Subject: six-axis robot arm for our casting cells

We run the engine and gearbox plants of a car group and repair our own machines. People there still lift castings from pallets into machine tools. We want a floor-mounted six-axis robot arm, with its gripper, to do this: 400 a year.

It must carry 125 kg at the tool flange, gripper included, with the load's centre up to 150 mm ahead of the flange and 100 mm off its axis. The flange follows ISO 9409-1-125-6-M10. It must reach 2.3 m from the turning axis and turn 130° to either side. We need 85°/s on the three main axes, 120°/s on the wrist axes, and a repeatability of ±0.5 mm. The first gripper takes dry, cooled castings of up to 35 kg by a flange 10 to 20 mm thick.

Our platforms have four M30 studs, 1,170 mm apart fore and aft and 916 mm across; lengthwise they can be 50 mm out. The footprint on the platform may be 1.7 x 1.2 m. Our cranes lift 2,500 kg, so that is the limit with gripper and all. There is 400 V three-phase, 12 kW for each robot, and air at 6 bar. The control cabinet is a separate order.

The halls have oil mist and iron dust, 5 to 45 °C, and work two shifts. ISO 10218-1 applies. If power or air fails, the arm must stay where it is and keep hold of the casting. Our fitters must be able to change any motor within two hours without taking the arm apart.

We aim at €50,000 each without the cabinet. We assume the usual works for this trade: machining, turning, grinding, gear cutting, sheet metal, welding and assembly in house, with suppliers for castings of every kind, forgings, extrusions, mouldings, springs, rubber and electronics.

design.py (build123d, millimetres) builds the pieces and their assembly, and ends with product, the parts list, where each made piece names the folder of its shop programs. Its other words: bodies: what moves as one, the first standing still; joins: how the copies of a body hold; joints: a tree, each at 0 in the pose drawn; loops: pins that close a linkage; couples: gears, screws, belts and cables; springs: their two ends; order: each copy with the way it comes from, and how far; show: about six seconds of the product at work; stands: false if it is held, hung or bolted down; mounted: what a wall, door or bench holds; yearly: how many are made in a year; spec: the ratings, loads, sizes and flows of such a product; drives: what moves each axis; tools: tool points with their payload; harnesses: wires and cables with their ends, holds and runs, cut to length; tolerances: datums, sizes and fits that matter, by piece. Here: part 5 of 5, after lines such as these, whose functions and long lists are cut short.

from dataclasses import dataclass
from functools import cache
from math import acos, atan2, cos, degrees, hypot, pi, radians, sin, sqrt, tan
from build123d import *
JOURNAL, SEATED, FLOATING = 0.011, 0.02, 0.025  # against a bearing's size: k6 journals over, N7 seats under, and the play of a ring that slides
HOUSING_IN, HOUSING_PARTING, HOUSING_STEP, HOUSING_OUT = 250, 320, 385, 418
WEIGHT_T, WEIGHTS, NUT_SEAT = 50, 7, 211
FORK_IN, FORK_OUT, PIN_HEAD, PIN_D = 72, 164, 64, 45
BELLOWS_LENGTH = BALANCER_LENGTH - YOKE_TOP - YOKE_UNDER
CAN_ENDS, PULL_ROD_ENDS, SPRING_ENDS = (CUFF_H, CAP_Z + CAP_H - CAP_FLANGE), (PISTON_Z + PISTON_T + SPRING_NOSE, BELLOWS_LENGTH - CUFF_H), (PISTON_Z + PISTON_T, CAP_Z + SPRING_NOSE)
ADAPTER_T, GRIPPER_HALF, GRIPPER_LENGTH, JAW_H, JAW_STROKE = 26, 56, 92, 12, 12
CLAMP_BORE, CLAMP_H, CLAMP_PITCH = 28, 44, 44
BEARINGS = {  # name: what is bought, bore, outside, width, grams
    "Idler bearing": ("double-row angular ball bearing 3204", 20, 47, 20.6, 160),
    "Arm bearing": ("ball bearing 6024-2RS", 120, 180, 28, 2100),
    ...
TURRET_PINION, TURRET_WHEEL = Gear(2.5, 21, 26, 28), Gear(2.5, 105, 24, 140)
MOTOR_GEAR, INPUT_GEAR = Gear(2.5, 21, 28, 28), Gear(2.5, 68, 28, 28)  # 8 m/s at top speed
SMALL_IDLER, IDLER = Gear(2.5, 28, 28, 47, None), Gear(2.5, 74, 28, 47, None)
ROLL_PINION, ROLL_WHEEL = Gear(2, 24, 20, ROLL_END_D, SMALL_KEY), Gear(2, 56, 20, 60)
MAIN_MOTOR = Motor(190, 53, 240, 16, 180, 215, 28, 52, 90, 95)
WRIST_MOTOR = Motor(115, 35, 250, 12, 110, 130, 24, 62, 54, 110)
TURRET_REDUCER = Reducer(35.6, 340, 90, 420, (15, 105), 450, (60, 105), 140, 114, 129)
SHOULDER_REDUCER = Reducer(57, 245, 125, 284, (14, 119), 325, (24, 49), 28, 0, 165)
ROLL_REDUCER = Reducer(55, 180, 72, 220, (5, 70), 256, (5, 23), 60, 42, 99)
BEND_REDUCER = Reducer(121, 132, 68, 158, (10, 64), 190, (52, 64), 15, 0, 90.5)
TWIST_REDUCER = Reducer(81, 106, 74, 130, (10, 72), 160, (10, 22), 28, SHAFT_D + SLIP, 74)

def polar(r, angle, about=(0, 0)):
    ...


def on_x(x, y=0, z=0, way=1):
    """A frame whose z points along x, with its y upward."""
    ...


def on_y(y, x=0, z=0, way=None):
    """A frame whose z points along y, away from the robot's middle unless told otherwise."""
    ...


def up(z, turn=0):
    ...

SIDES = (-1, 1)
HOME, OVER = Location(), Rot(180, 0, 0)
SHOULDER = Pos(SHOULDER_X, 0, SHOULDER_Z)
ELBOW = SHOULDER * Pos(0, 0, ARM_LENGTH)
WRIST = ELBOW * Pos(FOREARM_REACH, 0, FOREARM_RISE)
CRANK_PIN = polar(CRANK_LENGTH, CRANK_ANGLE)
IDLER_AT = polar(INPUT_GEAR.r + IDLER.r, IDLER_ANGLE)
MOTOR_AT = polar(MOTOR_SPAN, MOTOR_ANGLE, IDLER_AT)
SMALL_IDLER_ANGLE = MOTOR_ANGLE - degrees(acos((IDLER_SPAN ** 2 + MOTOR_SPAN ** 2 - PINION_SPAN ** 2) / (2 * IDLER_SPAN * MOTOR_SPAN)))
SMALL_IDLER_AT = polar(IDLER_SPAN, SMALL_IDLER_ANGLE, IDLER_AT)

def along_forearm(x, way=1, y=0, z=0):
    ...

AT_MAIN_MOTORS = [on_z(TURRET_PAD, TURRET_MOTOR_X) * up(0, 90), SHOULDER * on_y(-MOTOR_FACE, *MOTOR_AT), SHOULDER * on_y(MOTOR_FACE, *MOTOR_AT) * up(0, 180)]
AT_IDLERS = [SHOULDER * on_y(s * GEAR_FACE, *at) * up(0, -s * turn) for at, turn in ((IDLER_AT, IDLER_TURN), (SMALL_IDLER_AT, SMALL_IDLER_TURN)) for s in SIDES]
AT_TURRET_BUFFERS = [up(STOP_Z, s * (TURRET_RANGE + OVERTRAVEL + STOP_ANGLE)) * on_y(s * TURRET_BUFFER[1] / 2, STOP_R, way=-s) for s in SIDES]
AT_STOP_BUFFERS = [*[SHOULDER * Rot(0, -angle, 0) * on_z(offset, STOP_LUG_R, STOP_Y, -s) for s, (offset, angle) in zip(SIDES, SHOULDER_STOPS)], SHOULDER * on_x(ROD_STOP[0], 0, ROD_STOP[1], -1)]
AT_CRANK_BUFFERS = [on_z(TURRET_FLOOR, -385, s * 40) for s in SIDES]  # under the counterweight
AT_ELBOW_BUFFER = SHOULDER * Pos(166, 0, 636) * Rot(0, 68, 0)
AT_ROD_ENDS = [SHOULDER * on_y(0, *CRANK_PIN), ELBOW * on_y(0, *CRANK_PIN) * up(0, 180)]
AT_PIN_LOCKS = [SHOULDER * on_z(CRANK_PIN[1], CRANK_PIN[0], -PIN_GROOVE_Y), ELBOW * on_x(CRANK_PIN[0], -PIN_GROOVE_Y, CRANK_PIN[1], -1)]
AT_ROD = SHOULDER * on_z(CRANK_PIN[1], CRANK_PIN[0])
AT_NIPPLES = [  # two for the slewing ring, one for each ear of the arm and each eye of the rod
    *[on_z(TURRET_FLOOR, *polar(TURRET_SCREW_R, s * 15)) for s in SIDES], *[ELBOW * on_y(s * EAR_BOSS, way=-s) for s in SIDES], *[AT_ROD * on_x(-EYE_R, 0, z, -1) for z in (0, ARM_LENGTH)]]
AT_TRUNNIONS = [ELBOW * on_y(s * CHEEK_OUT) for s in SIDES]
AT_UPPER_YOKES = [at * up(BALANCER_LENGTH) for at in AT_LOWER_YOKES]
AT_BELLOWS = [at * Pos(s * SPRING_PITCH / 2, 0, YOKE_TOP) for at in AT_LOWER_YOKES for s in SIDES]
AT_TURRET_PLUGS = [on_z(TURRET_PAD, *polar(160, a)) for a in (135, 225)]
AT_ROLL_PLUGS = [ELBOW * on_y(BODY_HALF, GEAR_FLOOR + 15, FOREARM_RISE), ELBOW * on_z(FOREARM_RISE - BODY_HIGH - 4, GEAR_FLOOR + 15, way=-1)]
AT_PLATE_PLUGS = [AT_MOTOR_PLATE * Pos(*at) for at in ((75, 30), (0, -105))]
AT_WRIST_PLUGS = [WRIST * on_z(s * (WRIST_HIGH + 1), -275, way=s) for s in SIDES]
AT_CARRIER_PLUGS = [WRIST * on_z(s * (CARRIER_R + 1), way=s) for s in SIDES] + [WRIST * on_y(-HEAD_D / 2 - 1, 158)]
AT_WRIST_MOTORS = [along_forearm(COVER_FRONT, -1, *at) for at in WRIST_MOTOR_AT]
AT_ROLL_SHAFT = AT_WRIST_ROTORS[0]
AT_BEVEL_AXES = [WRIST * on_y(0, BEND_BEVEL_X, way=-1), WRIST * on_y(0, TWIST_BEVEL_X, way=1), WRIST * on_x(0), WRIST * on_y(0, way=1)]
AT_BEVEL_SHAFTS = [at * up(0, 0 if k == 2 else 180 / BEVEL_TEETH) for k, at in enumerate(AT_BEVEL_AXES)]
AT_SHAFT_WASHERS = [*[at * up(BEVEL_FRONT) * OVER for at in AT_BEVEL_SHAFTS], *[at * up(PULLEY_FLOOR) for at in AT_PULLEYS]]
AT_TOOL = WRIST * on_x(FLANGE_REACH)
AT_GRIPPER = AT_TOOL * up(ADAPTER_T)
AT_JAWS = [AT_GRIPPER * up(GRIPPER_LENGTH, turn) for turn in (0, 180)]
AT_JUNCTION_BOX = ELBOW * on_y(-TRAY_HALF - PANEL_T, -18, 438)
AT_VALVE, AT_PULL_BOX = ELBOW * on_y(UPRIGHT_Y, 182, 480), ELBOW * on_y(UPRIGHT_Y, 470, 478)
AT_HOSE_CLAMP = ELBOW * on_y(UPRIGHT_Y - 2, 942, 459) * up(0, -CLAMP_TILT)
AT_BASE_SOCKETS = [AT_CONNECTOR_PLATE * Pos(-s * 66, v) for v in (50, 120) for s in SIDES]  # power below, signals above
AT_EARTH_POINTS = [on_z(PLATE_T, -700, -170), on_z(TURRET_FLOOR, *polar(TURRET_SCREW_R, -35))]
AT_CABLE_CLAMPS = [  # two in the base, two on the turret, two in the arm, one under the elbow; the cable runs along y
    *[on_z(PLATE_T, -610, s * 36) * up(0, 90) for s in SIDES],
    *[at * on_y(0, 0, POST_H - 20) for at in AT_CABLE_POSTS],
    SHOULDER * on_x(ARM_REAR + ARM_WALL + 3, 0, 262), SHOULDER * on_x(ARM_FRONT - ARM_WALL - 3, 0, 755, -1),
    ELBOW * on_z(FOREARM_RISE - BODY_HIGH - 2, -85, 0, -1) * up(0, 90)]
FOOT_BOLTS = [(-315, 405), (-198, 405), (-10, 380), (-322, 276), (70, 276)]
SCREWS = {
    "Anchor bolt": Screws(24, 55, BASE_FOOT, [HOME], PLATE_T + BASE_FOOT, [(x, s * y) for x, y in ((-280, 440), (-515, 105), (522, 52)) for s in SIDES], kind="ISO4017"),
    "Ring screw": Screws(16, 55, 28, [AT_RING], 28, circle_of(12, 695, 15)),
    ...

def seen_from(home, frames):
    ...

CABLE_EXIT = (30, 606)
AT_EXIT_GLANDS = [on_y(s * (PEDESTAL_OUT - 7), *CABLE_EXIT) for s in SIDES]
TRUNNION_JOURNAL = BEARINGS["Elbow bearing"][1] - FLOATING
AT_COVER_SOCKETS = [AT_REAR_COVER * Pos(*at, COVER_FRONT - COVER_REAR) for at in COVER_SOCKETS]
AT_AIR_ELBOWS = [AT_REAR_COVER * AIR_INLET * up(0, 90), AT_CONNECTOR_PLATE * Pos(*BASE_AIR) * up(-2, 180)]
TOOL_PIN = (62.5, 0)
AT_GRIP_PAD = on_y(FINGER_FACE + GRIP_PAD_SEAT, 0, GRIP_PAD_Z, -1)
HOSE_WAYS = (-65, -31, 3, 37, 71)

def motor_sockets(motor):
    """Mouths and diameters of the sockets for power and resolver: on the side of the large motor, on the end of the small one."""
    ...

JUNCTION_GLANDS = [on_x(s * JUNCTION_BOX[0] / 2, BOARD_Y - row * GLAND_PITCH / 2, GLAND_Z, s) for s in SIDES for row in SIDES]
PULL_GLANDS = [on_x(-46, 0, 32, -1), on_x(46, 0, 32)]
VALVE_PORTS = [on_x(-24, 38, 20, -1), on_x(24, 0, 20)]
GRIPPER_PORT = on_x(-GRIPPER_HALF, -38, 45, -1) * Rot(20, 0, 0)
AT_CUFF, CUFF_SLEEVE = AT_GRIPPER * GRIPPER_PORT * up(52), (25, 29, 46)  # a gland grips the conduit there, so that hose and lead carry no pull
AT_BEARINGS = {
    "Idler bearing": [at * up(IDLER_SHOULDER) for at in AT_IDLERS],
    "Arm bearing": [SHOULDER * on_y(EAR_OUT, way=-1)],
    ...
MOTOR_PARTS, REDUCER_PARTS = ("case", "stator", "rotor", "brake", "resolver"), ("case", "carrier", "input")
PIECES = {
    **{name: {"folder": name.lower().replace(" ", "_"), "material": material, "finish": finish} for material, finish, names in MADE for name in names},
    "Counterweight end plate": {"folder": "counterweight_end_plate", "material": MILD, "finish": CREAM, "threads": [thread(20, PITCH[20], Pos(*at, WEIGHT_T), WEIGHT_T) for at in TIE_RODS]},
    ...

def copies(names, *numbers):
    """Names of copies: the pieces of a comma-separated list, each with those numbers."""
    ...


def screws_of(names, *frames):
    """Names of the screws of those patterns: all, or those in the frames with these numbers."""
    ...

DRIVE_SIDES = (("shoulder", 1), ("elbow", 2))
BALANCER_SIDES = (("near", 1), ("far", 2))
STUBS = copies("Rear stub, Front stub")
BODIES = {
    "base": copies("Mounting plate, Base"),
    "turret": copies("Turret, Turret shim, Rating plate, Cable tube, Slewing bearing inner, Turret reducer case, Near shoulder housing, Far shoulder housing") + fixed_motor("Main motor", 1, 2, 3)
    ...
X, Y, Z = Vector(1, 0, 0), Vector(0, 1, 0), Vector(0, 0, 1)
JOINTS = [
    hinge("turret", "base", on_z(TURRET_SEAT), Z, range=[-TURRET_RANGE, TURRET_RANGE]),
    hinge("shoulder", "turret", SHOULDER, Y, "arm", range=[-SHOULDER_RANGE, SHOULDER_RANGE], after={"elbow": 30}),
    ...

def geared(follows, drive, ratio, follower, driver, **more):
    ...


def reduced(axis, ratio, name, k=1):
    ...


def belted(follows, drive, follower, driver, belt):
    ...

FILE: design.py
# Motors 5 and 6 also turn once for each turn of the wrist axes before them; a couple has one drive only
COUPLES = [
    reduced("turret", -TURRET_REDUCER.ratio, "Turret"),
    geared("turret rotor", "turret input", -TURRET_WHEEL.teeth / TURRET_PINION.teeth, "Turret pinion-1", "Turret gear-1"),
    reduced("shoulder", SHOULDER_REDUCER.ratio, "Shoulder"),
    reduced("elbow", SHOULDER_REDUCER.ratio, "Shoulder", 2) | {"drive": "crank"},
    *[geared(f"{axis} idler", f"{axis} input", -INPUT_GEAR.teeth / IDLER.teeth, f"Idler gear-{k}", f"Input gear-{k}") for axis, k in DRIVE_SIDES],
    *[geared(f"{axis} small idler", f"{axis} idler", -IDLER.teeth / SMALL_IDLER.teeth, f"Small idler gear-{k}", f"Idler gear-{k}") for axis, k in DRIVE_SIDES],
    *[geared(f"{axis} rotor", f"{axis} small idler", -SMALL_IDLER.teeth / MOTOR_GEAR.teeth, f"Motor pinion-{k}", f"Small idler gear-{k}") for axis, k in DRIVE_SIDES],
    reduced("roll", ROLL_REDUCER.ratio, "Roll"),
    geared("roll rotor", "roll input", -ROLL_WHEEL.teeth / ROLL_PINION.teeth, "Roll pinion-1", "Roll gear-1"),
    reduced("bend", BEND_REDUCER.ratio, "Bend"),
    belted("bend bevel", "bend input", "Wrist pulley-1", "Centre pulley-1", "Bend belt-1"),
    geared("bend shaft", "bend bevel", -1, "Hollow bevel gear-1", "Bevel gear-1"),
    geared("bend rotor", "bend shaft", -1, "Wrist motor gear-1", "Bend shaft gear-1"),
    reduced("twist", TWIST_REDUCER.ratio, "Twist"),
    geared("centre bevel", "twist input", -1, "Bevel gear-4", "Bevel gear-3"),
    belted("twist bevel", "centre bevel", "Wrist pulley-2", "Centre pulley-2", "Twist belt-1"),
    geared("twist shaft", "twist bevel", 1, "Bevel gear-5", "Bevel gear-2"),
    geared("twist rotor", "twist shaft", -1, "Wrist motor gear-2", "Twist shaft gear-1"),
    geared("lower jaw", "grip", -1, "Gripper jaw-2", "Gripper jaw-1", unit=True),
]


def drive(joint, motor, k, rated, peak, speed, turns_with=None):
    return {"joint": joint, "by": copies(f"{motor} stator, {motor} rotor", k), "rated": rated, "peak": peak, "speed": speed, "brake": True, **({"with": turns_with} if turns_with else {})}


def way_of(frame):
    return frame.z_axis.direction


def put(names, way=None, travel=60):
    return {"put": [names] if isinstance(names, str) else names, **({} if way is None else {"from": way, "travel": travel})}


def led_in(name, *moves):
    return {"put": [name] if isinstance(name, str) else name, "path": list(moves)}


def group(name, *steps):
    return {"group": name, "steps": list(steps)}


def fasten(name, frame=1, travel=0):
    pattern = SCREWS[name]
    return put(screws_of(name, frame), way_of(pattern.within(HOME)[(frame - 1) * len(pattern.spots)]), travel or pattern.length + pattern.size)


def fasten_from_the_side(name):
    """The screws of a flange on the forearm come in between the flanges, each from its own side."""
    pattern = SCREWS[name]
    outward = [Vector(0, at.position.Y, at.position.Z - WRIST.position.Z) for at in pattern.within(HOME)]
    return [led_in(copy, way_of(at) * (pattern.length + 2), 2 * out) for copy, at, out in zip(screws_of(name), pattern.within(HOME), outward)]


def bearing(name, k=1):
    return copies(f"{name} bearing inner, {name} bearing outer", k)


def reducer(name, k=1):
    return [f"{name} reducer {part}-{k}" for part in REDUCER_PARTS]


def motor_with(name, k, frame, on_shaft):
    """A motor gets its gear or coupling on the bench, and is screwed on."""
    label, out = f"{name.lower()} {k}", way_of(frame)
    return [group(label, put([f"{name} {part}-{k}" for part in MOTOR_PARTS]), put(on_shaft, -out)), put("@" + label, out, 450), fasten(f"{name} screw", k, 450)]


def clamped(k):
    return [put(f"Cable clamp-{k}", way_of(AT_CABLE_CLAMPS[k - 1]), 30), fasten("Cable clamp screw", k)]


def screwed_in(name, frames, first=1, travel=20):
    return [put(f"{name}-{k}", way_of(at), travel) for k, at in enumerate(frames, first)]


def shoulder_gearbox(k, housing):
    """It is built lying on its inner side, so that each idler rests on its boss until its axle is in."""
    out, flat = Y * SIDES[k - 1], lambda at: Vector(at[0], 0, at[1])
    out_of_mesh = flat(polar(6, SMALL_IDLER_ANGLE))
    return [put(housing), put(f"Balancer bush-{k}", -out),
            *[group(f"idler {n}", put(f"{gear}-{k}"), put(bearing("Idler", n), out), put(f"Idler circlip-{n}", out)) for gear, n in (("Idler gear", k), ("Small idler gear", k + 2))],
            led_in(f"@idler {k}", 3.5 * out, -flat(IDLER_AT), -200 * out),
            group(f"idler axle {k}", put(f"Idler axle-{k}"), put(f"Idler axle seal-{k}", -out)), put(f"@idler axle {k}", out), fasten("Idler axle screw", k),
            led_in(f"@idler {k + 2}", 3.5 * out, out_of_mesh, flat(MOTOR_AT) - flat(SMALL_IDLER_AT) - out_of_mesh, 80 * out), put(f"Idler stud-{k}", out, 80), fasten("Idler stud screw", k),
            group(f"shoulder reducer {k}", put(reducer("Shoulder", k)), put(f"Input gear-{k}", out)), put(f"@shoulder reducer {k}", -out, 200), fasten("Shoulder case screw", k),
            group(f"hub cap {k}", put(f"Hub cap-{k}"), put(f"Hub cap seal-{k}", -out)), put(f"@hub cap {k}", out), fasten("Hub cap screw", k),
            put(copies("Screw plug", k, 2 * k + 1, 2 * k + 2), out)]


def foot_screws(k):
    out, names = Y * SIDES[k - 1], screws_of("Foot screw")[(k - 1) * len(FOOT_BOLTS):]
    return [led_in(name, 47 * Z, 120 * out if y > HOUSING_PARTING else -80 * out) for name, (_, y) in zip(names, FOOT_BOLTS)]


def rod_end(k):
    return [put(f"Rod pin-{k}", -Y, 340), put(f"Pin sleeve-{k}", Y, 200), put(f"Locknut-{k}", Y, 100), put(f"Pin set screw-{k}", way_of(AT_PIN_LOCKS[k - 1]))]


def shaft_end(k):
    return [put(f"Shaft end washer-{k}", way_of(AT_SHAFT_WASHERS[k - 1])), fasten("Shaft end screw", k)]


def bevel_unit(k, holder, *first):
    out, key = way_of(AT_BEVEL_AXES[k - 1]), AT_BEVEL_SHAFTS[k - 1].x_axis.direction
    return group(f"bevel unit {k}", put(holder), *first, put(bearing("Bevel", 2 * k - 1), -out), put(f"Bevel shaft-{k}", out, 120), put(bearing("Bevel", 2 * k), out), put(f"Shaft circlip-{k}", out),
                 put(f"Bevel shim-{k}", -out), put(copies("Parallel key", 2 * k + 5, 2 * k + 6), key), put(f"Bevel gear-{k}", -out), *shaft_end(k))


def finger(k, name):
    return [group(f"finger {k}", put(name), put(f"Finger pad-{k}", way_of(AT_JAWS[k - 1] * AT_GRIP_PAD))), put(f"@finger {k}", X), fasten("Finger screw", k)]


def spring_can(n):
    """A press holds the anchor in against the spring while its pin is driven home."""
    return group(f"spring can {n}", put(f"Spring can-{n}"), put(f"Can cap-{n}", Z), put(f"Pull rod bush-{n}", Z),
                 group(f"pull rod {n}", put(f"Pull rod-{n}"), put(f"Spring piston-{n}", -Z), fasten("Piston screw", n)),
                 put(f"Balancer spring-{n}", -Z, 560), put(f"@pull rod {n}", -Z, 560), put(f"Spring anchor-{n}", -Z), put(f"Can pin-{n}", Y, 80))


def balancer(k):
    """Its tension bolts are left slack until both eyes are pinned on, with the arm upright."""
    out, pair = Y * SIDES[k - 1], (2 * k - 1, 2 * k)
    return [*map(spring_can, pair), group(f"upper yoke {k}", put(f"Upper yoke-{k}"), put(f"Balancer bush-{2 * k + 1}", out), put(f"Balancer bush-{2 * k + 2}", -out)),
            group(f"balancer {k}", put(f"Lower yoke-{k}"), put(copies("Anchor stud", *pair), Z), *[put(f"@spring can {n}", Z) for n in pair],
                  put(copies("Bellows collar", *pair), Z), put(copies("Bellows", *pair), Z, 600), put(f"@upper yoke {k}", Z), fasten("Tension bolt", k)),
            {**put(f"@balancer {k}", out, 200), "turn": {"at": AT_UPPER_YOKES[k - 1].position, "axis": Y, "angle": 15}}, put(f"Balancer pin-{k}", out, 100),
            put(f"End washer-{k}", out), fasten("End screw", k), put(f"End washer-{k + 2}", -out, 20), fasten("End screw", k + 2)]


# Reducers, the motor plate and the wrist's motors are set on flange sealant. Each gear room has at least two plugs, to fill it and to vent or drain it:
# gear oil behind the motor plate, fluid grease in the others; the belts run dry
ORDER = [
    put("Mounting plate-1"), put("Base-1", Z), fasten("Anchor bolt"), put("Cable tube seal-1", Z, 150),
    put(reducer("Turret"), Z, 150), fasten("Well screw"), put("Turret gear-1", Z), put(bearing("Slewing"), Z, 100), fasten("Ring screw"),
    group("turret", put("Turret-1"), *screwed_in("Turret buffer", AT_TURRET_BUFFERS), *screwed_in("Crank buffer", AT_CRANK_BUFFERS), *screwed_in("Grease nipple", AT_NIPPLES[:2]),
          put(copies("Foot key", 1, 2), Z), put("Rating plate-1", -Y)),
    put("Turret shim-1", Z), put("@turret", Z, 100), fasten("Turret screw", 1, 450), fasten("Turret case screw", 1, 450), put("Cable tube-1", Z, 600),
    *screwed_in("Screw plug", AT_TURRET_PLUGS, 11), put("Exit gland-1", -Y), put("Exit gland-2", Y),
    put("Motor seal-1", Z), *motor_with("Main motor", 1, AT_MAIN_MOTORS[0], "Turret pinion-1"),
    *[step for k in (1, 2) for step in (*clamped(k), group(f"cable post {k}", put(f"Cable post-{k}"), *clamped(k + 2)), put(f"@cable post {k}", Z, 450), fasten("Cable post screw", k))],
    put("Connector plate-1", Z), fasten("Connector plate screw"), put(copies("Base socket, Signal socket", 1, 2), -X), *[fasten("Socket screw", k) for k in (1, 2, 3, 4)],
    put("Air elbow-2", -X), put("Bulkhead nut-1", X), put(copies("Earth lock washer", 1, 2), Z), fasten("Earth screw", 1), fasten("Earth screw", 2),
    # Shoulder, arm and parallelogram
    group("near gearbox", *shoulder_gearbox(1, "Near shoulder housing-1"), *screwed_in("Stop buffer", AT_STOP_BUFFERS[:2])), put("@near gearbox", Z, 100), *foot_screws(1),
    group("arm", put("Upright arm-1"), put(bearing("Arm"), Y), put(bearing("Elbow", 1), -Y), put(bearing("Elbow", 2), Y), *clamped(5), *clamped(6),
          put("Elbow buffer-1", way_of(AT_ELBOW_BUFFER)), put(copies("Buffer sleeve", 1, 2), way_of(AT_ELBOW_BUFFER)), fasten("Elbow buffer screw"),
          put("Elbow seal-1", -Y), put("Elbow seal-2", Y), put("Stop buffer-3", -X), *screwed_in("Grease nipple", AT_NIPPLES[2:4], 3)),
    led_in("@arm", 60 * Y, 500 * Z), led_in(screws_of("Hub screw", 1), 150 * Y, -700 * X),
    group("rod", put("Link rod-1"), *[put(names, Y * (-1) ** k) for k in (1, 2, 3, 4) for names in (bearing("Rod", k), f"Rod seal-{k}")], *screwed_in("Grease nipple", AT_NIPPLES[4:], 5)),
    group("crank", put("Elbow crank-1"), put("@rod", Z, 200), *rod_end(1)),
    group("far gearbox", *shoulder_gearbox(2, "Far shoulder housing-1"), put("@crank", -Y), fasten("Hub screw", 2)), put("@far gearbox", Y, 700), *foot_screws(2),
    put("Motor seal-2", -Y), put("Motor seal-3", Y),
    *motor_with("Main motor", 2, AT_MAIN_MOTORS[1], "Motor pinion-1"), *motor_with("Main motor", 3, AT_MAIN_MOTORS[2], "Motor pinion-2"),
    group("counterweight", put("Counterweight end plate-1"), put(copies("Tie rod", 1, 2, 3), Y), *[put(f"Counterweight plate-{k}", Y, 400) for k in range(WEIGHTS - 1, 0, -1)]),
    put("@counterweight", -Y, 600), put(copies("Tie rod nut", 1, 2, 3), Y),
    group("roll shaft", put("Roll shaft-1"), put(bearing("Roll shaft"), X), put("Roll pinion spacer-1", X), put(copies("Parallel key", 1, 2), AT_ROLL_SHAFT.x_axis.direction)),
    group("roll reducer", put(reducer("Roll")), put("Roll gear-1", -X)),
    group("elbow housing", put("Elbow housing-1"), *clamped(7), put("Bend shaft seal-1", X, 100), put(["Bend shaft seal-2", "Coupling seal-1"], -X, 100), put(copies("Motor plate dowel", 1, 2), -X),
          put("@roll shaft", X, 480), put("Roll bearing circlip-1", X, 100), put("Roll pinion-1", X, 100), {"put": ["Roll shaft circlip-1"], "in_place": "opened"},
          put("@roll reducer", X, 100), fasten("Roll case screw"), *screwed_in("Screw plug", AT_ROLL_PLUGS, 13)),
    *[group(f"trunnion {k}", put(f"Elbow trunnion-{k}"), put(f"Trunnion shim-{k}", -s * Y)) for k, s in enumerate(SIDES, 1)],
    put("@elbow housing", Z, 300), put("@trunnion 1", -Y, 100), fasten("Trunnion screw", 1), put("@trunnion 2", Y, 100), fasten("Trunnion screw", 2), *rod_end(2),
    put("Roll hub-1", X), fasten("Roll flange screw"), put("Bend shaft seal-3", X), put("Forearm-1", X), *fasten_from_the_side("Forearm screw"),
    put("Name plate-1", -Y), fasten("Blanking screw"),
    # The wrist, with its two long shafts
    group("twist shaft", put("Twist shaft-1"), put("Steady bush-1", -X, 600)),
    group("long shafts", put("Bend shaft-1"), put("Rear stub-1", -X), put("Front stub-1", X), put("@twist shaft", X, 1100), put("Needle bearing-1", -X), put("Needle bearing-2", X, 200), put(bearing("Tube front"), X, 220),
          put("Bend shaft shim-1", X, 220), put("Parallel key-4", Y), put("Hollow bevel gear-1", X, 200), put("Bend shaft circlip-2", X, 200),
          put("Shaft circlip-7", X, 120), put("Bevel shim-5", X, 120), put("Parallel key-6", Y), put("Bevel gear-5", X, 120), put("Shaft circlip-8", X, 120), put("Shaft circlip-9", X)),
    *[bevel_unit(k, f"Bevel cartridge-{k}") for k in (1, 2, 3)], bevel_unit(4, "Carrier trunnion-1", put(bearing("Carrier"), -Y)),
    group("carrier", put("Tilting carrier-1"), put("@bevel unit 3", X, 200), fasten("Cartridge screw", 3), put(reducer("Twist"), X, 100), fasten("Twist case screw"),
          put("Tool flange-1", X), fasten("Tool flange screw"), *screwed_in("Screw plug", AT_CARRIER_PLUGS, 19)),
    group("wrist", put("Wrist housing-1"), put("@long shafts", -X, 300), put("Bend bearing circlip-1", -X, 1100), put(bearing("Shaft nose"), X, 330),
          *[put(name, X, 330) for name in ["Shaft circlip-10", *copies("Nose bearing circlip, Wrist end cap")]], *screwed_in("Screw plug", AT_WRIST_PLUGS, 17),
          put("@bevel unit 1", -Y, 100), fasten("Cartridge screw", 1), put("@bevel unit 2", Y, 100), fasten("Cartridge screw", 2),
          put("@carrier", X, 250), put("@bevel unit 4", Y, 100), fasten("Carrier trunnion screw"),
          put(reducer("Bend"), -Y, 100), fasten("Bend case screw"), fasten("Bend output screw"),
          *[step for k, s in enumerate(SIDES, 1) for step in (put(copies("Wrist pulley, Centre pulley", k), s * Y), *shaft_end(k + 4), *shaft_end(k + 6))],
          {"put": copies("Bend belt, Twist belt"), "in_place": "wound"},
          *[step for k, s in enumerate(SIDES, 1) for step in (put(f"Tension roller-{k}", s * Y), fasten("Roller screw", k))],
          *[step for k, s in enumerate(SIDES, 1) for step in (put(f"Wrist side cover-{k}", s * Y), fasten("Side cover screw", k), put(copies("Screw plug", 2 * k + 5, 2 * k + 6), s * Y))]),
    put("@wrist", X, 1000), *fasten_from_the_side("Wrist screw"),
    # The wrist's motors
    put(bearing("Tube rear"), -X, 80), led_in("Parallel key-3", 6 * Y, -80 * X), put("Bend shaft gear-1", -X, 80), put("Bend shaft circlip-1", -X),
    put("Shaft circlip-6", -X), led_in("Parallel key-5", 6 * Y, -60 * X), put("Twist shaft gear-1", -X), put("Shaft circlip-5", -X),
    group("motor plate", put("Motor plate-1"), *screwed_in("Screw plug", AT_PLATE_PLUGS, 15), put(copies("Cover pillar", 1, 2), -X), fasten("Pillar screw")),
    put("@motor plate", -X, 400), fasten("Motor plate screw"),
    *motor_with("Wrist motor", 2, AT_WRIST_MOTORS[1], "Wrist motor gear-1"),
    *motor_with("Wrist motor", 3, AT_WRIST_MOTORS[2], "Wrist motor gear-2"),
    *motor_with("Wrist motor", 1, AT_WRIST_MOTORS[0], "Roll coupling-1"),
    *balancer(1), *balancer(2),
    # Covers, services and gripper
    group("rear cover", put("Rear cover-1"), put(copies("Service socket", 1, 2), -X), put("Air elbow-1", Z), put("Screw plug-22", -Y)), put("@rear cover", -X, 480), fasten("Rear cover screw"),
    put("Connector hood-1", -X, 450), fasten("Hood screw"), put("Arm hatch-1", X), fasten("Hatch screw"), put("Cable guard-1", X), fasten("Guard screw"),
    put(copies("Tray spacer", 1, 2, 3, 4), Z), put("Service tray-1", Z, 100), fasten("Tray screw"), put("Valve bracket-1", Z), fasten("Upright screw"),
    group("hose rod", put("Hose rod-1"), put("Clamp plate-1", -Y)), put("@hose rod", Z, 200), fasten("Hose rod screw"), put("Hose clamp-1", -Y), fasten("Hose clamp screw"),
    put("Box plate-1", -Y), fasten("Box plate screw"),
    group("junction box", put("Junction box-1"), put(copies("Cable gland", 1, 2), -X), put(copies("Cable gland", 3, 4), X)), put("@junction box", -Y), fasten("Junction box screw"),
    put("Tool board-1", -Y, 80), fasten("Board screw"), put("Solenoid valve-1", -Y), fasten("Valve screw"),
    group("pull box", put("Pull box-1"), put("Conduit gland-1", -X), put("Conduit gland-2", X)), put("@pull box", -Y), fasten("Pull box screw"),
    put("Tool dowel-1", X), put("Gripper adapter-1", X), fasten("Adapter screw"), put(copies("Gripper body") + copies("Gripper jaw", 1, 2), X), fasten("Gripper screw"),
    *finger(1, "Upper finger-1"), *finger(2, "Lower finger-1"), put("Gland sleeve-1", way_of(AT_CUFF)), put("Conduit gland-3", way_of(AT_CUFF)),
    put("Junction box lid-1", -Y), fasten("Junction lid screw"), put("Pull box lid-1", -Y), fasten("Pull lid screw"),
]


# ================================================================ wiring
# Supply, from the cabinet, which is left out; it also holds the two-channel stop circuit that drops drive power and brakes:
#   400 V three-phase from six amplifiers: 9.5 A (peak 24) to each main motor, 4.2 A (peak 12) to each wrist motor, by loose fine-stranded wires, which bear the twist
#   24 V from six brake outputs: 1.1 A to each main brake, 0.6 A to each wrist brake, by two more such wires; both use the power plugs
#   7 V, 10 kHz from six resolver inputs, 50 mA each, and six thermistor inputs, by each motor's screened cable, which has plugs of its own
#   24 V, 0.25 A for the tool, with one output and one input, by the service cables to the tool board: it fuses the rail,
#   switches the valve (0.17 A) and feeds the gripper's sensor (10 mA)
#   Air at 6 bar, by a hose to the valve, and from there to the gripper
RESOLVER_CORES = {"REF+": "white", "REF-": "brown", "SIN+": "green", "SIN-": "yellow", "COS+": "grey", "COS-": "pink", "PTC+": "blue", "PTC-": "red", "SCREEN": "black"}
POWER_WIRES = {"U": "black", "V": "brown", "PE": "green-yellow", "BRAKE+": "red", "BRAKE-": "blue", "W": "grey"}  # in the order of the motors' pins
GLAND_LEAD = 33
SERVICES = [("signals", ("RELEASE", "GRIPPED"), 0.02), ("supply", ("+24V", "0V"), 0.25)]


def end(copy, by, frame, **more):
    return {"on": copy, "by": by, "at": frame.position, "out": way_of(frame), "row": frame.x_axis.direction, **more}


def held(copy, frame):
    return {"by": copy, "at": frame.position, "along": way_of(frame)}


def clamps(*numbers):
    return {f"clamp {k}": held(f"Cable clamp-{k}", AT_CABLE_CLAMPS[k - 1] * on_y(0, 0, CLAMP_H / 2)) for k in numbers}


def gland(k):
    return {"gland": held(f"Cable gland-{k}", AT_JUNCTION_BOX * JUNCTION_GLANDS[k - 1] * up(6))}


def terminal(reference):
    return {"board": "Tool board-1", "ref": reference}


def cable(kind, d, start, finish, cores, start_pin=1, finish_pin=1):
    """cores: (net, colour, amps), on pins that count up from the first at each end."""
    return {"kind": kind, "d": d, "from": start, "to": finish, "cores": [[net, str(start_pin + k), str(finish_pin + k), colour, amps] for k, (net, colour, amps) in enumerate(cores)]}


def thin_cable(start, finish, nets, amps, start_pin=1, colour="black"):
    return cable(f"{len(nets)}x0.34 {colour} robot cable", 4.5, start, finish, [(net, core, amps) for net, core in zip(nets, ("brown", "blue", "black"))], start_pin)


def hose(start, finish, colour="black"):
    return {"kind": f"{colour} PU hose 6x4", "d": 6, "from": start, "to": finish}


def power_wires(first_axis, section, amps, brake_amps):
    """Each motor has a column of eight pins in the base's socket."""
    loads = {"PE": (section, 0), "BRAKE+": (0.75, brake_amps), "BRAKE-": (0.75, brake_amps)}
    return [[f"M{first_axis + k} {net}", f"power.{8 * k + pin}", f"motor {first_axis + k}.{pin}", f"{size} mm2 {colour} flex 600 V", load]
            for k in range(3) for pin, (net, colour) in enumerate(POWER_WIRES.items(), 1) for size, load in [loads.get(net, (section, amps))]]


def resolver_cables(first_axis):
    return [cable("9x0.14 screened robot cable, twisted pairs and drain wire", 6.5, "feedback", f"resolver {first_axis + k}",
                  [(f"M{first_axis + k} {net}", colour, 0.05) for net, colour in RESOLVER_CORES.items()], 1 + k * len(RESOLVER_CORES)) for k in range(3)]


def base_ends(k):
    """Pins 33 and 34 of a power socket are the two screws of its earth contact."""
    return {name: end(f"{socket}-{k}", f"heavy-duty {poles}", at * OVER * up(12), amps=amps, keyed=f"coding pins, position {k}")
            for name, socket, poles, amps, at in (("power", "Base socket", 34, 16, AT_BASE_SOCKETS[k - 1]), ("feedback", "Signal socket", 40, 10, AT_BASE_SOCKETS[k + 1]))}


def motor_ends(name, motor, frames, first_axis, plugs, **more):
    return {f"{use} {first_axis + k}": end(f"{name} case-{k + 1}", plug, at * mouth, keyed=f"insert turned to position {k + 1}", **more)
            for k, at in enumerate(frames) for use, plug, (mouth, _) in zip(("motor", "resolver"), plugs, motor_sockets(motor))}


def earth_end(k, out):
    return {"on": f"Earth screw-{k}", "by": "ring M8", "at": AT_EARTH_POINTS[k - 1].position, "out": out, "row": Z}


def shoulder_motor_runs(s, axis, length, *way):
    return [{"via": ["fork", length, *way, [110, s * 250, 570], [CABLE_EXIT[0], s * 380, CABLE_EXIT[1]], f"exit {axis}", 215, [0, s * 520, 612], f"fork {axis}"], "cover": "sleeve"},
            {"via": [f"fork {axis}", 120 + 12 * s, f"motor {axis}"], "cover": "sleeve"}, [f"fork {axis}", 132 + 10 * s, f"resolver {axis}"]]


def turret_run(k, s):
    """From the base's clamp, up the middle of the turret to the head of a post."""
    return {"via": [f"clamp {k}", 1175, [-200, s * 34, 55], [-45, s * 28, 105], [0, s * 24, 250], [15, s * 28, 450], f"clamp {k + 2}"], "cover": "sleeve"}


def service_lead(k, colour, *loop):
    name, nets, amps = SERVICES[k - 1]
    return {"name": f"Tool {name}", "after": "Board screw-1", "holds": gland(3 - k),
            "ends": {"plug": end(f"Service socket-{k}", "M12 4", AT_COVER_SOCKETS[k - 1] * up(20), exit=-Y, row=Z, keyed="AB"[k - 1] + "-coded"), "board": terminal(f"J{3 - k}")},
            "runs": [["plug", 720, *loop, "gland", GLAND_LEAD, "board"]], "cables": [thin_cable("plug", "board", nets, amps, colour=colour)]}


HARNESSES = [
    {"name": "Main axes", "after": "Tie rod nut-1",
     "ends": {**base_ends(1), "earth": earth_end(1, Y), "turret earth": earth_end(2, X), **motor_ends("Main motor", MAIN_MOTOR, AT_MAIN_MOTORS, 1, ("M40 6", "M23 9"), fitted_in_place=True)},
     "holds": {**clamps(1, 3), "fork": {"at": [120, -40, 770], "along": X}, **{f"exit {k + 1}": held(f"Exit gland-{k}", at * up(6)) for k, at in enumerate(AT_EXIT_GLANDS, 1)},
               **{f"fork {k}": {"at": [-85, s * 585, 645], "along": Vector(-1, s, 2).normalized()} for k, s in enumerate(SIDES, 2)}},
     "runs": [["power", 150, "clamp 1"], ["feedback", 185, "clamp 1"], ["power", 135, "earth"], turret_run(1, -1), {"via": ["clamp 3", 145, "fork"], "cover": "sleeve"},
              {"via": ["fork", 480, [300, -70, 720], [420, -70, 620], "motor 1"], "cover": "sleeve"}, ["fork", 535, [290, -110, 690], [400, -110, 550], "resolver 1"],
              ["fork", 625, [260, -140, 680], [330, -170, 420], "turret earth"],
              *shoulder_motor_runs(-1, 2, 575, [190, -130, 690]), *shoulder_motor_runs(1, 3, 665, [205, 10, 700], [180, 120, 610])],
     "wires": [["PE", "power.33", "earth.1", "2.5 mm2 green-yellow"], ["PE", "power.34", "turret earth.1", "2.5 mm2 green-yellow flex"], *power_wires(1, 2.5, 9.5, 1.1)],
     "cables": resolver_cables(1)},
    {"name": "Wrist", "after": "Wrist motor screw-1",
     "ends": {**base_ends(2), "air in": end("Air elbow-2", "fitting", AT_AIR_ELBOWS[1] * OVER * up(6)), "air out": end("Air elbow-1", "fitting", AT_AIR_ELBOWS[0] * OVER * up(6)),
              **motor_ends("Wrist motor", WRIST_MOTOR, AT_WRIST_MOTORS, 4, ("M23 6", "M17 9")),
              **{service[0]: end(f"Service socket-{k}", "M12 4", at * OVER * up(8), keyed="AB"[k - 1] + "-coded") for k, (service, at) in enumerate(zip(SERVICES, AT_COVER_SOCKETS), 1)}},
     "holds": {**clamps(2, 4, 5, 6, 7), "fork": {"at": [-130, 0, 1975], "along": X}},
     "runs": [["power", 150, "clamp 2"], ["feedback", 185, "clamp 2"], ["air in", 265, "clamp 2"], turret_run(2, 1),
              {"via": ["clamp 4", 735, [90, 35, 770], [240, 15, 830], [290, 0, 950], [200, 0, 1120], "clamp 5", 550, "clamp 6", 355, [385, 0, 1850], [310, 0, 1950], "clamp 7", 330, "fork"], "cover": "spiral"},
              *[run for axis, lengths, y, z in ((4, (420, 395), 0, 2110), (5, (320, 310), -30, 2030), (6, (350, 305), 35, 2030)) for run in (
                  {"via": ["fork", lengths[0], [-245, -10, 1980], [-295, y + 20, z], f"motor {axis}"], "cover": "sleeve"},
                  ["fork", lengths[1], [-235, -10, 1985], [-280, y - 20, z], f"resolver {axis}"])],
              ["fork", 310, [-190, -60, 1990], [-200, -105, 2080], "signals"], ["fork", 345, [-205, -30, 2010], [-205, -40, 2140], "supply"],
              ["fork", 540, [-225, -20, 2030], [-200, -70, 2160], [-60, -85, 2190], "air out"]],
     "wires": power_wires(4, 1, 4.2, 0.6),
     "cables": [*resolver_cables(4), hose("air in", "air out"), *[thin_cable("feedback", *service, 1 + 3 * len(RESOLVER_CORES) + 2 * k) for k, service in enumerate(SERVICES)]]},
    service_lead(1, "white", [-340, -160, 2110], [-270, -165, 2100], [-105, -190, 2120], [28, -190, 2220]),
    service_lead(2, "black", [-330, -150, 2215], [-150, -160, 2195], [-25, -165, 2215], [100, -160, 2315]),
    {"name": "Valve air", "after": "Valve screw-1",
     "ends": {"elbow": end("Air elbow-1", "fitting", AT_AIR_ELBOWS[0] * on_x(24, 0, 44)), "valve": end("Solenoid valve-1", "fitting", AT_VALVE * VALVE_PORTS[0] * up(12))},
     "runs": [["elbow", 595, [180, -70, 2320], [300, -108, 2400], "valve"]], "cables": [hose("elbow", "valve")]},
    {"name": "Valve coil", "after": "Valve screw-1", "holds": gland(3),
     "ends": {"board": terminal("J3"), "coil": end("Solenoid valve-1", "lead", AT_VALVE * on_x(-20, 85, 20, -1), pitch=2)},
     "runs": [["board", GLAND_LEAD, "gland", 230, [385, -150, 2400], "coil"]], "cables": [thin_cable("board", "coil", ("TOOL24V", "VALVE"), 0.17, colour="grey")]},

    {"name": "Gripper", "after": "Finger screw-4",
     "ends": {"board": terminal("J4"), "valve": end("Solenoid valve-1", "fitting", AT_VALVE * VALVE_PORTS[1] * up(12)),
              "sensor": end("Gripper body-1", "lead", AT_GRIPPER * GRIPPER_PORT * Pos(4, 0, 14), pitch=1.5), "cylinder": end("Gripper body-1", "fitting", AT_GRIPPER * GRIPPER_PORT * Pos(-4, 0, 14))},
     "holds": {**gland(4), **{f"box {k}": held(f"Conduit gland-{k}", AT_PULL_BOX * at * up(6)) for k, at in enumerate(PULL_GLANDS, 1)},
               "clamp": held("Hose clamp-1", AT_HOSE_CLAMP * on_x(0, HOSE_WAYS[-1], 20)), "cuff": held("Conduit gland-3", AT_CUFF * up(6)) | {"after": "Conduit gland-3"}},
     "runs": [["board", GLAND_LEAD, "gland", 410, [500, -150, 2300], [600, -135, 2350], "box 1"], ["valve", 205, "box 1"],
              {"via": ["box 1", 104, "box 2", 462, [1100, -115, 2440], "clamp", 1700, [1335, -220, 2220], [1360, -380, 1950], [1420, -480, 1770], [1540, -500, 1710], [1700, -380, 1810], "cuff"], "cover": "white conduit 12"},
              ["cuff", 45, "sensor"], ["cuff", 45, "cylinder"]],
     "cables": [thin_cable("board", "sensor", ("TOOL24V", "0V", "GRIPPED"), 0.01), hose("valve", "cylinder", "white")]},
]


# ================================================================ tolerances and product
def bearing_fits(home, name, side, *numbers):
    """Journals and seats are drawn in the middle of k6 and N7, so their bands lie evenly about those sizes."""
    bore, outside, width = BEARINGS[f"{name} bearing"][1:4]
    d, size = (bore + JOURNAL, "js6") if side == "inner" else (outside - SEATED, "JS7")
    frames = seen_from(home, AT_BEARINGS[f"{name} bearing"])
    return [{"at": (frames[k - 1] * up(width / 2)).position, "d": d, "size": size} for k in numbers or [1]]


PIN_BORES = [{"at": [CRANK_PIN[0], s * (FORK_IN + 20), CRANK_PIN[1]], "d": PIN_HEAD, "size": "H7"} for s in SIDES]
FITS = {
    "Idler gear": bearing_fits(AT_IDLERS[0], "Idler", "outer"),
    "Small idler gear": bearing_fits(AT_IDLERS[2], "Idler", "outer", 3),
    "Upright arm": bearing_fits(SHOULDER, "Arm", "outer") + bearing_fits(SHOULDER, "Elbow", "outer", 1, 2),
    "Elbow crank": PIN_BORES,
    "Link rod": bearing_fits(AT_ROD, "Rod", "outer", 1, 2, 3, 4),
    "Rod pin": bearing_fits(AT_ROD_ENDS[0], "Rod", "inner"),
    "Elbow trunnion": [fit | {"d": TRUNNION_JOURNAL} for fit in bearing_fits(AT_TRUNNIONS[0], "Elbow", "inner")],
    "Elbow housing": PIN_BORES + bearing_fits(ELBOW, "Roll shaft", "outer"),
    "Roll shaft": bearing_fits(AT_ROLL_SHAFT, "Roll shaft", "inner"),
    "Rear stub": bearing_fits(along_forearm(0), "Tube rear", "inner"),
    "Front stub": bearing_fits(along_forearm(0), "Tube front", "inner"),
    "Wrist housing": bearing_fits(WRIST, "Tube front", "outer") + bearing_fits(WRIST, "Shaft nose", "outer"),
    "Bevel shaft": bearing_fits(AT_BEVEL_SHAFTS[0], "Bevel", "inner", 1, 2),
    "Bevel cartridge": bearing_fits(AT_BEVEL_AXES[0], "Bevel", "outer", 1, 2),
    "Carrier trunnion": bearing_fits(AT_BEVEL_AXES[3], "Bevel", "outer", 7, 8) + bearing_fits(AT_BEVEL_AXES[3], "Carrier", "inner"),
    "Tool flange": [{"at": [*TOOL_PIN, -6], "d": 10, "size": "H7"}],
}

product = {
    "name": "Six-axis industrial robot arm, 125 kg payload",
    "yearly": 400,
    "pieces": PIECES,
    "bodies": BODIES,
    "joins": [
        *[[a, b, "press"] for a, b in [
            copies("Cable tube seal, Base"), copies("Coupling seal, Elbow housing"), ("Bend shaft seal-3", "Roll hub-1"), copies("Wrist end cap, Wrist housing"),
            *[(name, "Elbow housing-1") for name in copies("Bend shaft seal, Motor plate dowel", 1, 2)],
            *[pair for k in (1, 2) for pair in (
                copies("Idler bearing outer, Idler gear", k), (f"Idler bearing outer-{k + 2}", f"Small idler gear-{k}"), (f"Elbow bearing outer-{k}", "Upright arm-1"), (f"Elbow seal-{k}", "Upright arm-1"),
                (f"Needle bearing-{k}", STUBS[k - 1]), (STUBS[k - 1], "Bend shaft-1"))],
            copies("Arm bearing outer, Upright arm"), copies("Rod pin, Elbow crank"), ("Rod pin-2", "Elbow housing-1"),
            *[(name, "Link rod-1") for name in copies("Rod bearing outer, Rod seal", 1, 2, 3, 4)], *[(f"Rod bearing inner-{k}", f"Rod pin-{(k + 1) // 2}") for k in (1, 2, 3, 4)],
            copies("Balancer bush, Near shoulder housing"), ("Balancer bush-2", "Far shoulder housing-1"), *[(f"Balancer bush-{k}", f"Upper yoke-{(k - 1) // 2}") for k in (3, 4, 5, 6)],
            *[copies(pair, k) for pair in ("Can pin, Spring anchor", "Pull rod bush, Can cap") for k in (1, 2, 3, 4)],
            copies("Roll shaft bearing inner, Roll shaft"), copies("Roll shaft bearing outer, Elbow housing"),
            copies("Tube rear bearing inner, Rear stub"), copies("Tube front bearing outer, Wrist housing"),
            copies("Tube front bearing inner, Front stub"), copies("Shaft nose bearing outer, Wrist housing"),
            *[(f"Bevel bearing inner-{k}", f"Bevel shaft-{(k + 1) // 2}") for k in range(1, 9)],
            *[(f"Bevel bearing outer-{k}", f"Bevel cartridge-{(k + 1) // 2}" if k < 7 else "Carrier trunnion-1") for k in range(1, 9)],
            copies("Carrier bearing inner, Carrier trunnion")]],
        # Retaining compound. Keys carry the hubs' torque; the roll shaft and the last bevel shaft only plug into their keyed bores
        *[[a, b, "glue"] for a, b in [
            copies("Cable tube, Turret"), copies("Turret gear, Turret reducer input"), copies("Turret pinion, Main motor rotor"),
            *[pair for k in (1, 2) for pair in (
                copies("Input gear, Shoulder reducer input", k), (f"Motor pinion-{k}", f"Main motor rotor-{k + 1}"),
                (f"Wrist motor gear-{k}", f"Wrist motor rotor-{k + 1}"), copies("Wrist pulley, Bevel shaft", k))],
            copies("Roll gear, Roll reducer input"), copies("Roll pinion, Roll shaft"), copies("Roll coupling, Wrist motor rotor"),
            copies("Bend shaft gear, Rear stub"), copies("Twist shaft gear, Twist shaft"), copies("Hollow bevel gear, Front stub"), ("Bevel gear-5", "Twist shaft-1"),
            copies("Steady bush, Twist shaft"), *[copies("Bevel gear, Bevel shaft", k) for k in (1, 2, 3, 4)],
            copies("Centre pulley, Bend reducer input"), ("Centre pulley-2", "Bevel shaft-4"), copies("Carrier bearing outer, Wrist housing"), copies("Arm bearing inner, Elbow crank"),
            copies("Tool dowel, Tool flange")]],
        ["Rating plate-1", "Turret-1", "glue"], ["Name plate-1", "Forearm-1", "glue"],
        # Rubber-toughened cyanoacrylate, on the masked floors of the pockets
        ["Finger pad-1", "Upper finger-1", "glue"], ["Finger pad-2", "Lower finger-1", "glue"],
        # MIG: a fillet on the hose rod, and a butt seam all round each can, dressed flush
        ["Clamp plate-1", "Hose rod-1", "weld"], *[[f"Can cap-{k}", f"Spring can-{k}", "weld"] for k in (1, 2, 3, 4)],
        *[[f"Bellows-{k}", f"Spring anchor-{k}", "snap"] for k in (1, 2, 3, 4)],
    ],
    "joints": JOINTS,
    "loops": [{"between": ["rod", "elbow housing"], "at": AT_ROD_ENDS[1].position, "axis": Y},
              *[{"between": [f"{side} upper yoke", "elbow housing"], "at": AT_UPPER_YOKES[k - 1].position, "axis": Y} for side, k in BALANCER_SIDES]],
    "couples": COUPLES,
    # The bellows carry no load; they stand here because they stretch as the springs inside them are squeezed
    "springs": [{"copy": f"{name}-{n}", "from": [f"{side} lower yoke", (AT_BELLOWS[n - 1] * up(fixed)).position], "to": [f"{side} upper yoke", (AT_BELLOWS[n - 1] * up(drawn)).position]}
                for side, k in BALANCER_SIDES for n in (2 * k - 1, 2 * k) for name, drawn, fixed in (("Balancer spring", *SPRING_ENDS), ("Bellows", BELLOWS_LENGTH, 0))],
    # At full lean the balancers take 2,900 N m off the shoulder's drive
    "drives": [
        drive("turret", "Main motor", 1, 3100, 7800, 100), drive("shoulder", "Main motor", 2, 3100, 7800, 95), drive("elbow", "Main motor", 3, 3100, 7800, 95, "shoulder"),
        drive("roll", "Wrist motor", 1, 730, 2000, 135), drive("bend", "Wrist motor", 2, 650, 1900, 145, "roll"), drive("twist", "Wrist motor", 3, 410, 1000, 220, "bend"),
        # Both jaws together, by the springs alone, so the load stays held when air or power fails; 4,700 N on the piston at 6 bar open them.
        # With its rubber pads it holds 140 kg at rest; at full speed and with a safety factor of 2 it is for castings up to 40 kg
        {"joint": "grip", "by": copies("Gripper body, Gripper jaw"), "rated": 2300, "peak": 2600, "speed": 60},
    ],
    "tools": [{"on": "Tool flange-1", "at": AT_TOOL.position, "payload_kg": 125}],
    "harnesses": HARNESSES,
    # The motor plate is clocked true to the housing's bores on the bench, and its dowel holes are reamed through both
    "tolerances": {**{name: {"features": features} for name, features in FITS.items()}, "together": [["Motor plate", "Elbow housing"]]},
    "order": ORDER,
    "show": [
        {"move": {"shoulder": 35, "elbow": 20, "bend": 35}, "seconds": 1.8},
        {"move": {"grip": -JAW_STROKE}, "seconds": 0.3},
        {"move": {"turret": 45, "shoulder": 0, "elbow": -28, "roll": 90, "bend": -45, "twist": -90}, "seconds": 2.2},
        {"move": {"turret": 100, "shoulder": 20, "elbow": 35, "roll": 0, "bend": 35, "twist": 90}, "seconds": 2},
        {"move": {"grip": 0}, "seconds": 0.3},
        {"move": {"turret": 0, "shoulder": 0, "elbow": 0, "bend": 0, "twist": 0}, "seconds": 2},
    ],
    # It is bolted down inside a fenced cell, whose gate switch guards its moving links
    "stands": False,
    "mounted": ["Mounting plate-1"],
    "spec": {"grams": 2145000, "volts": 400, "watts": 12000},
}
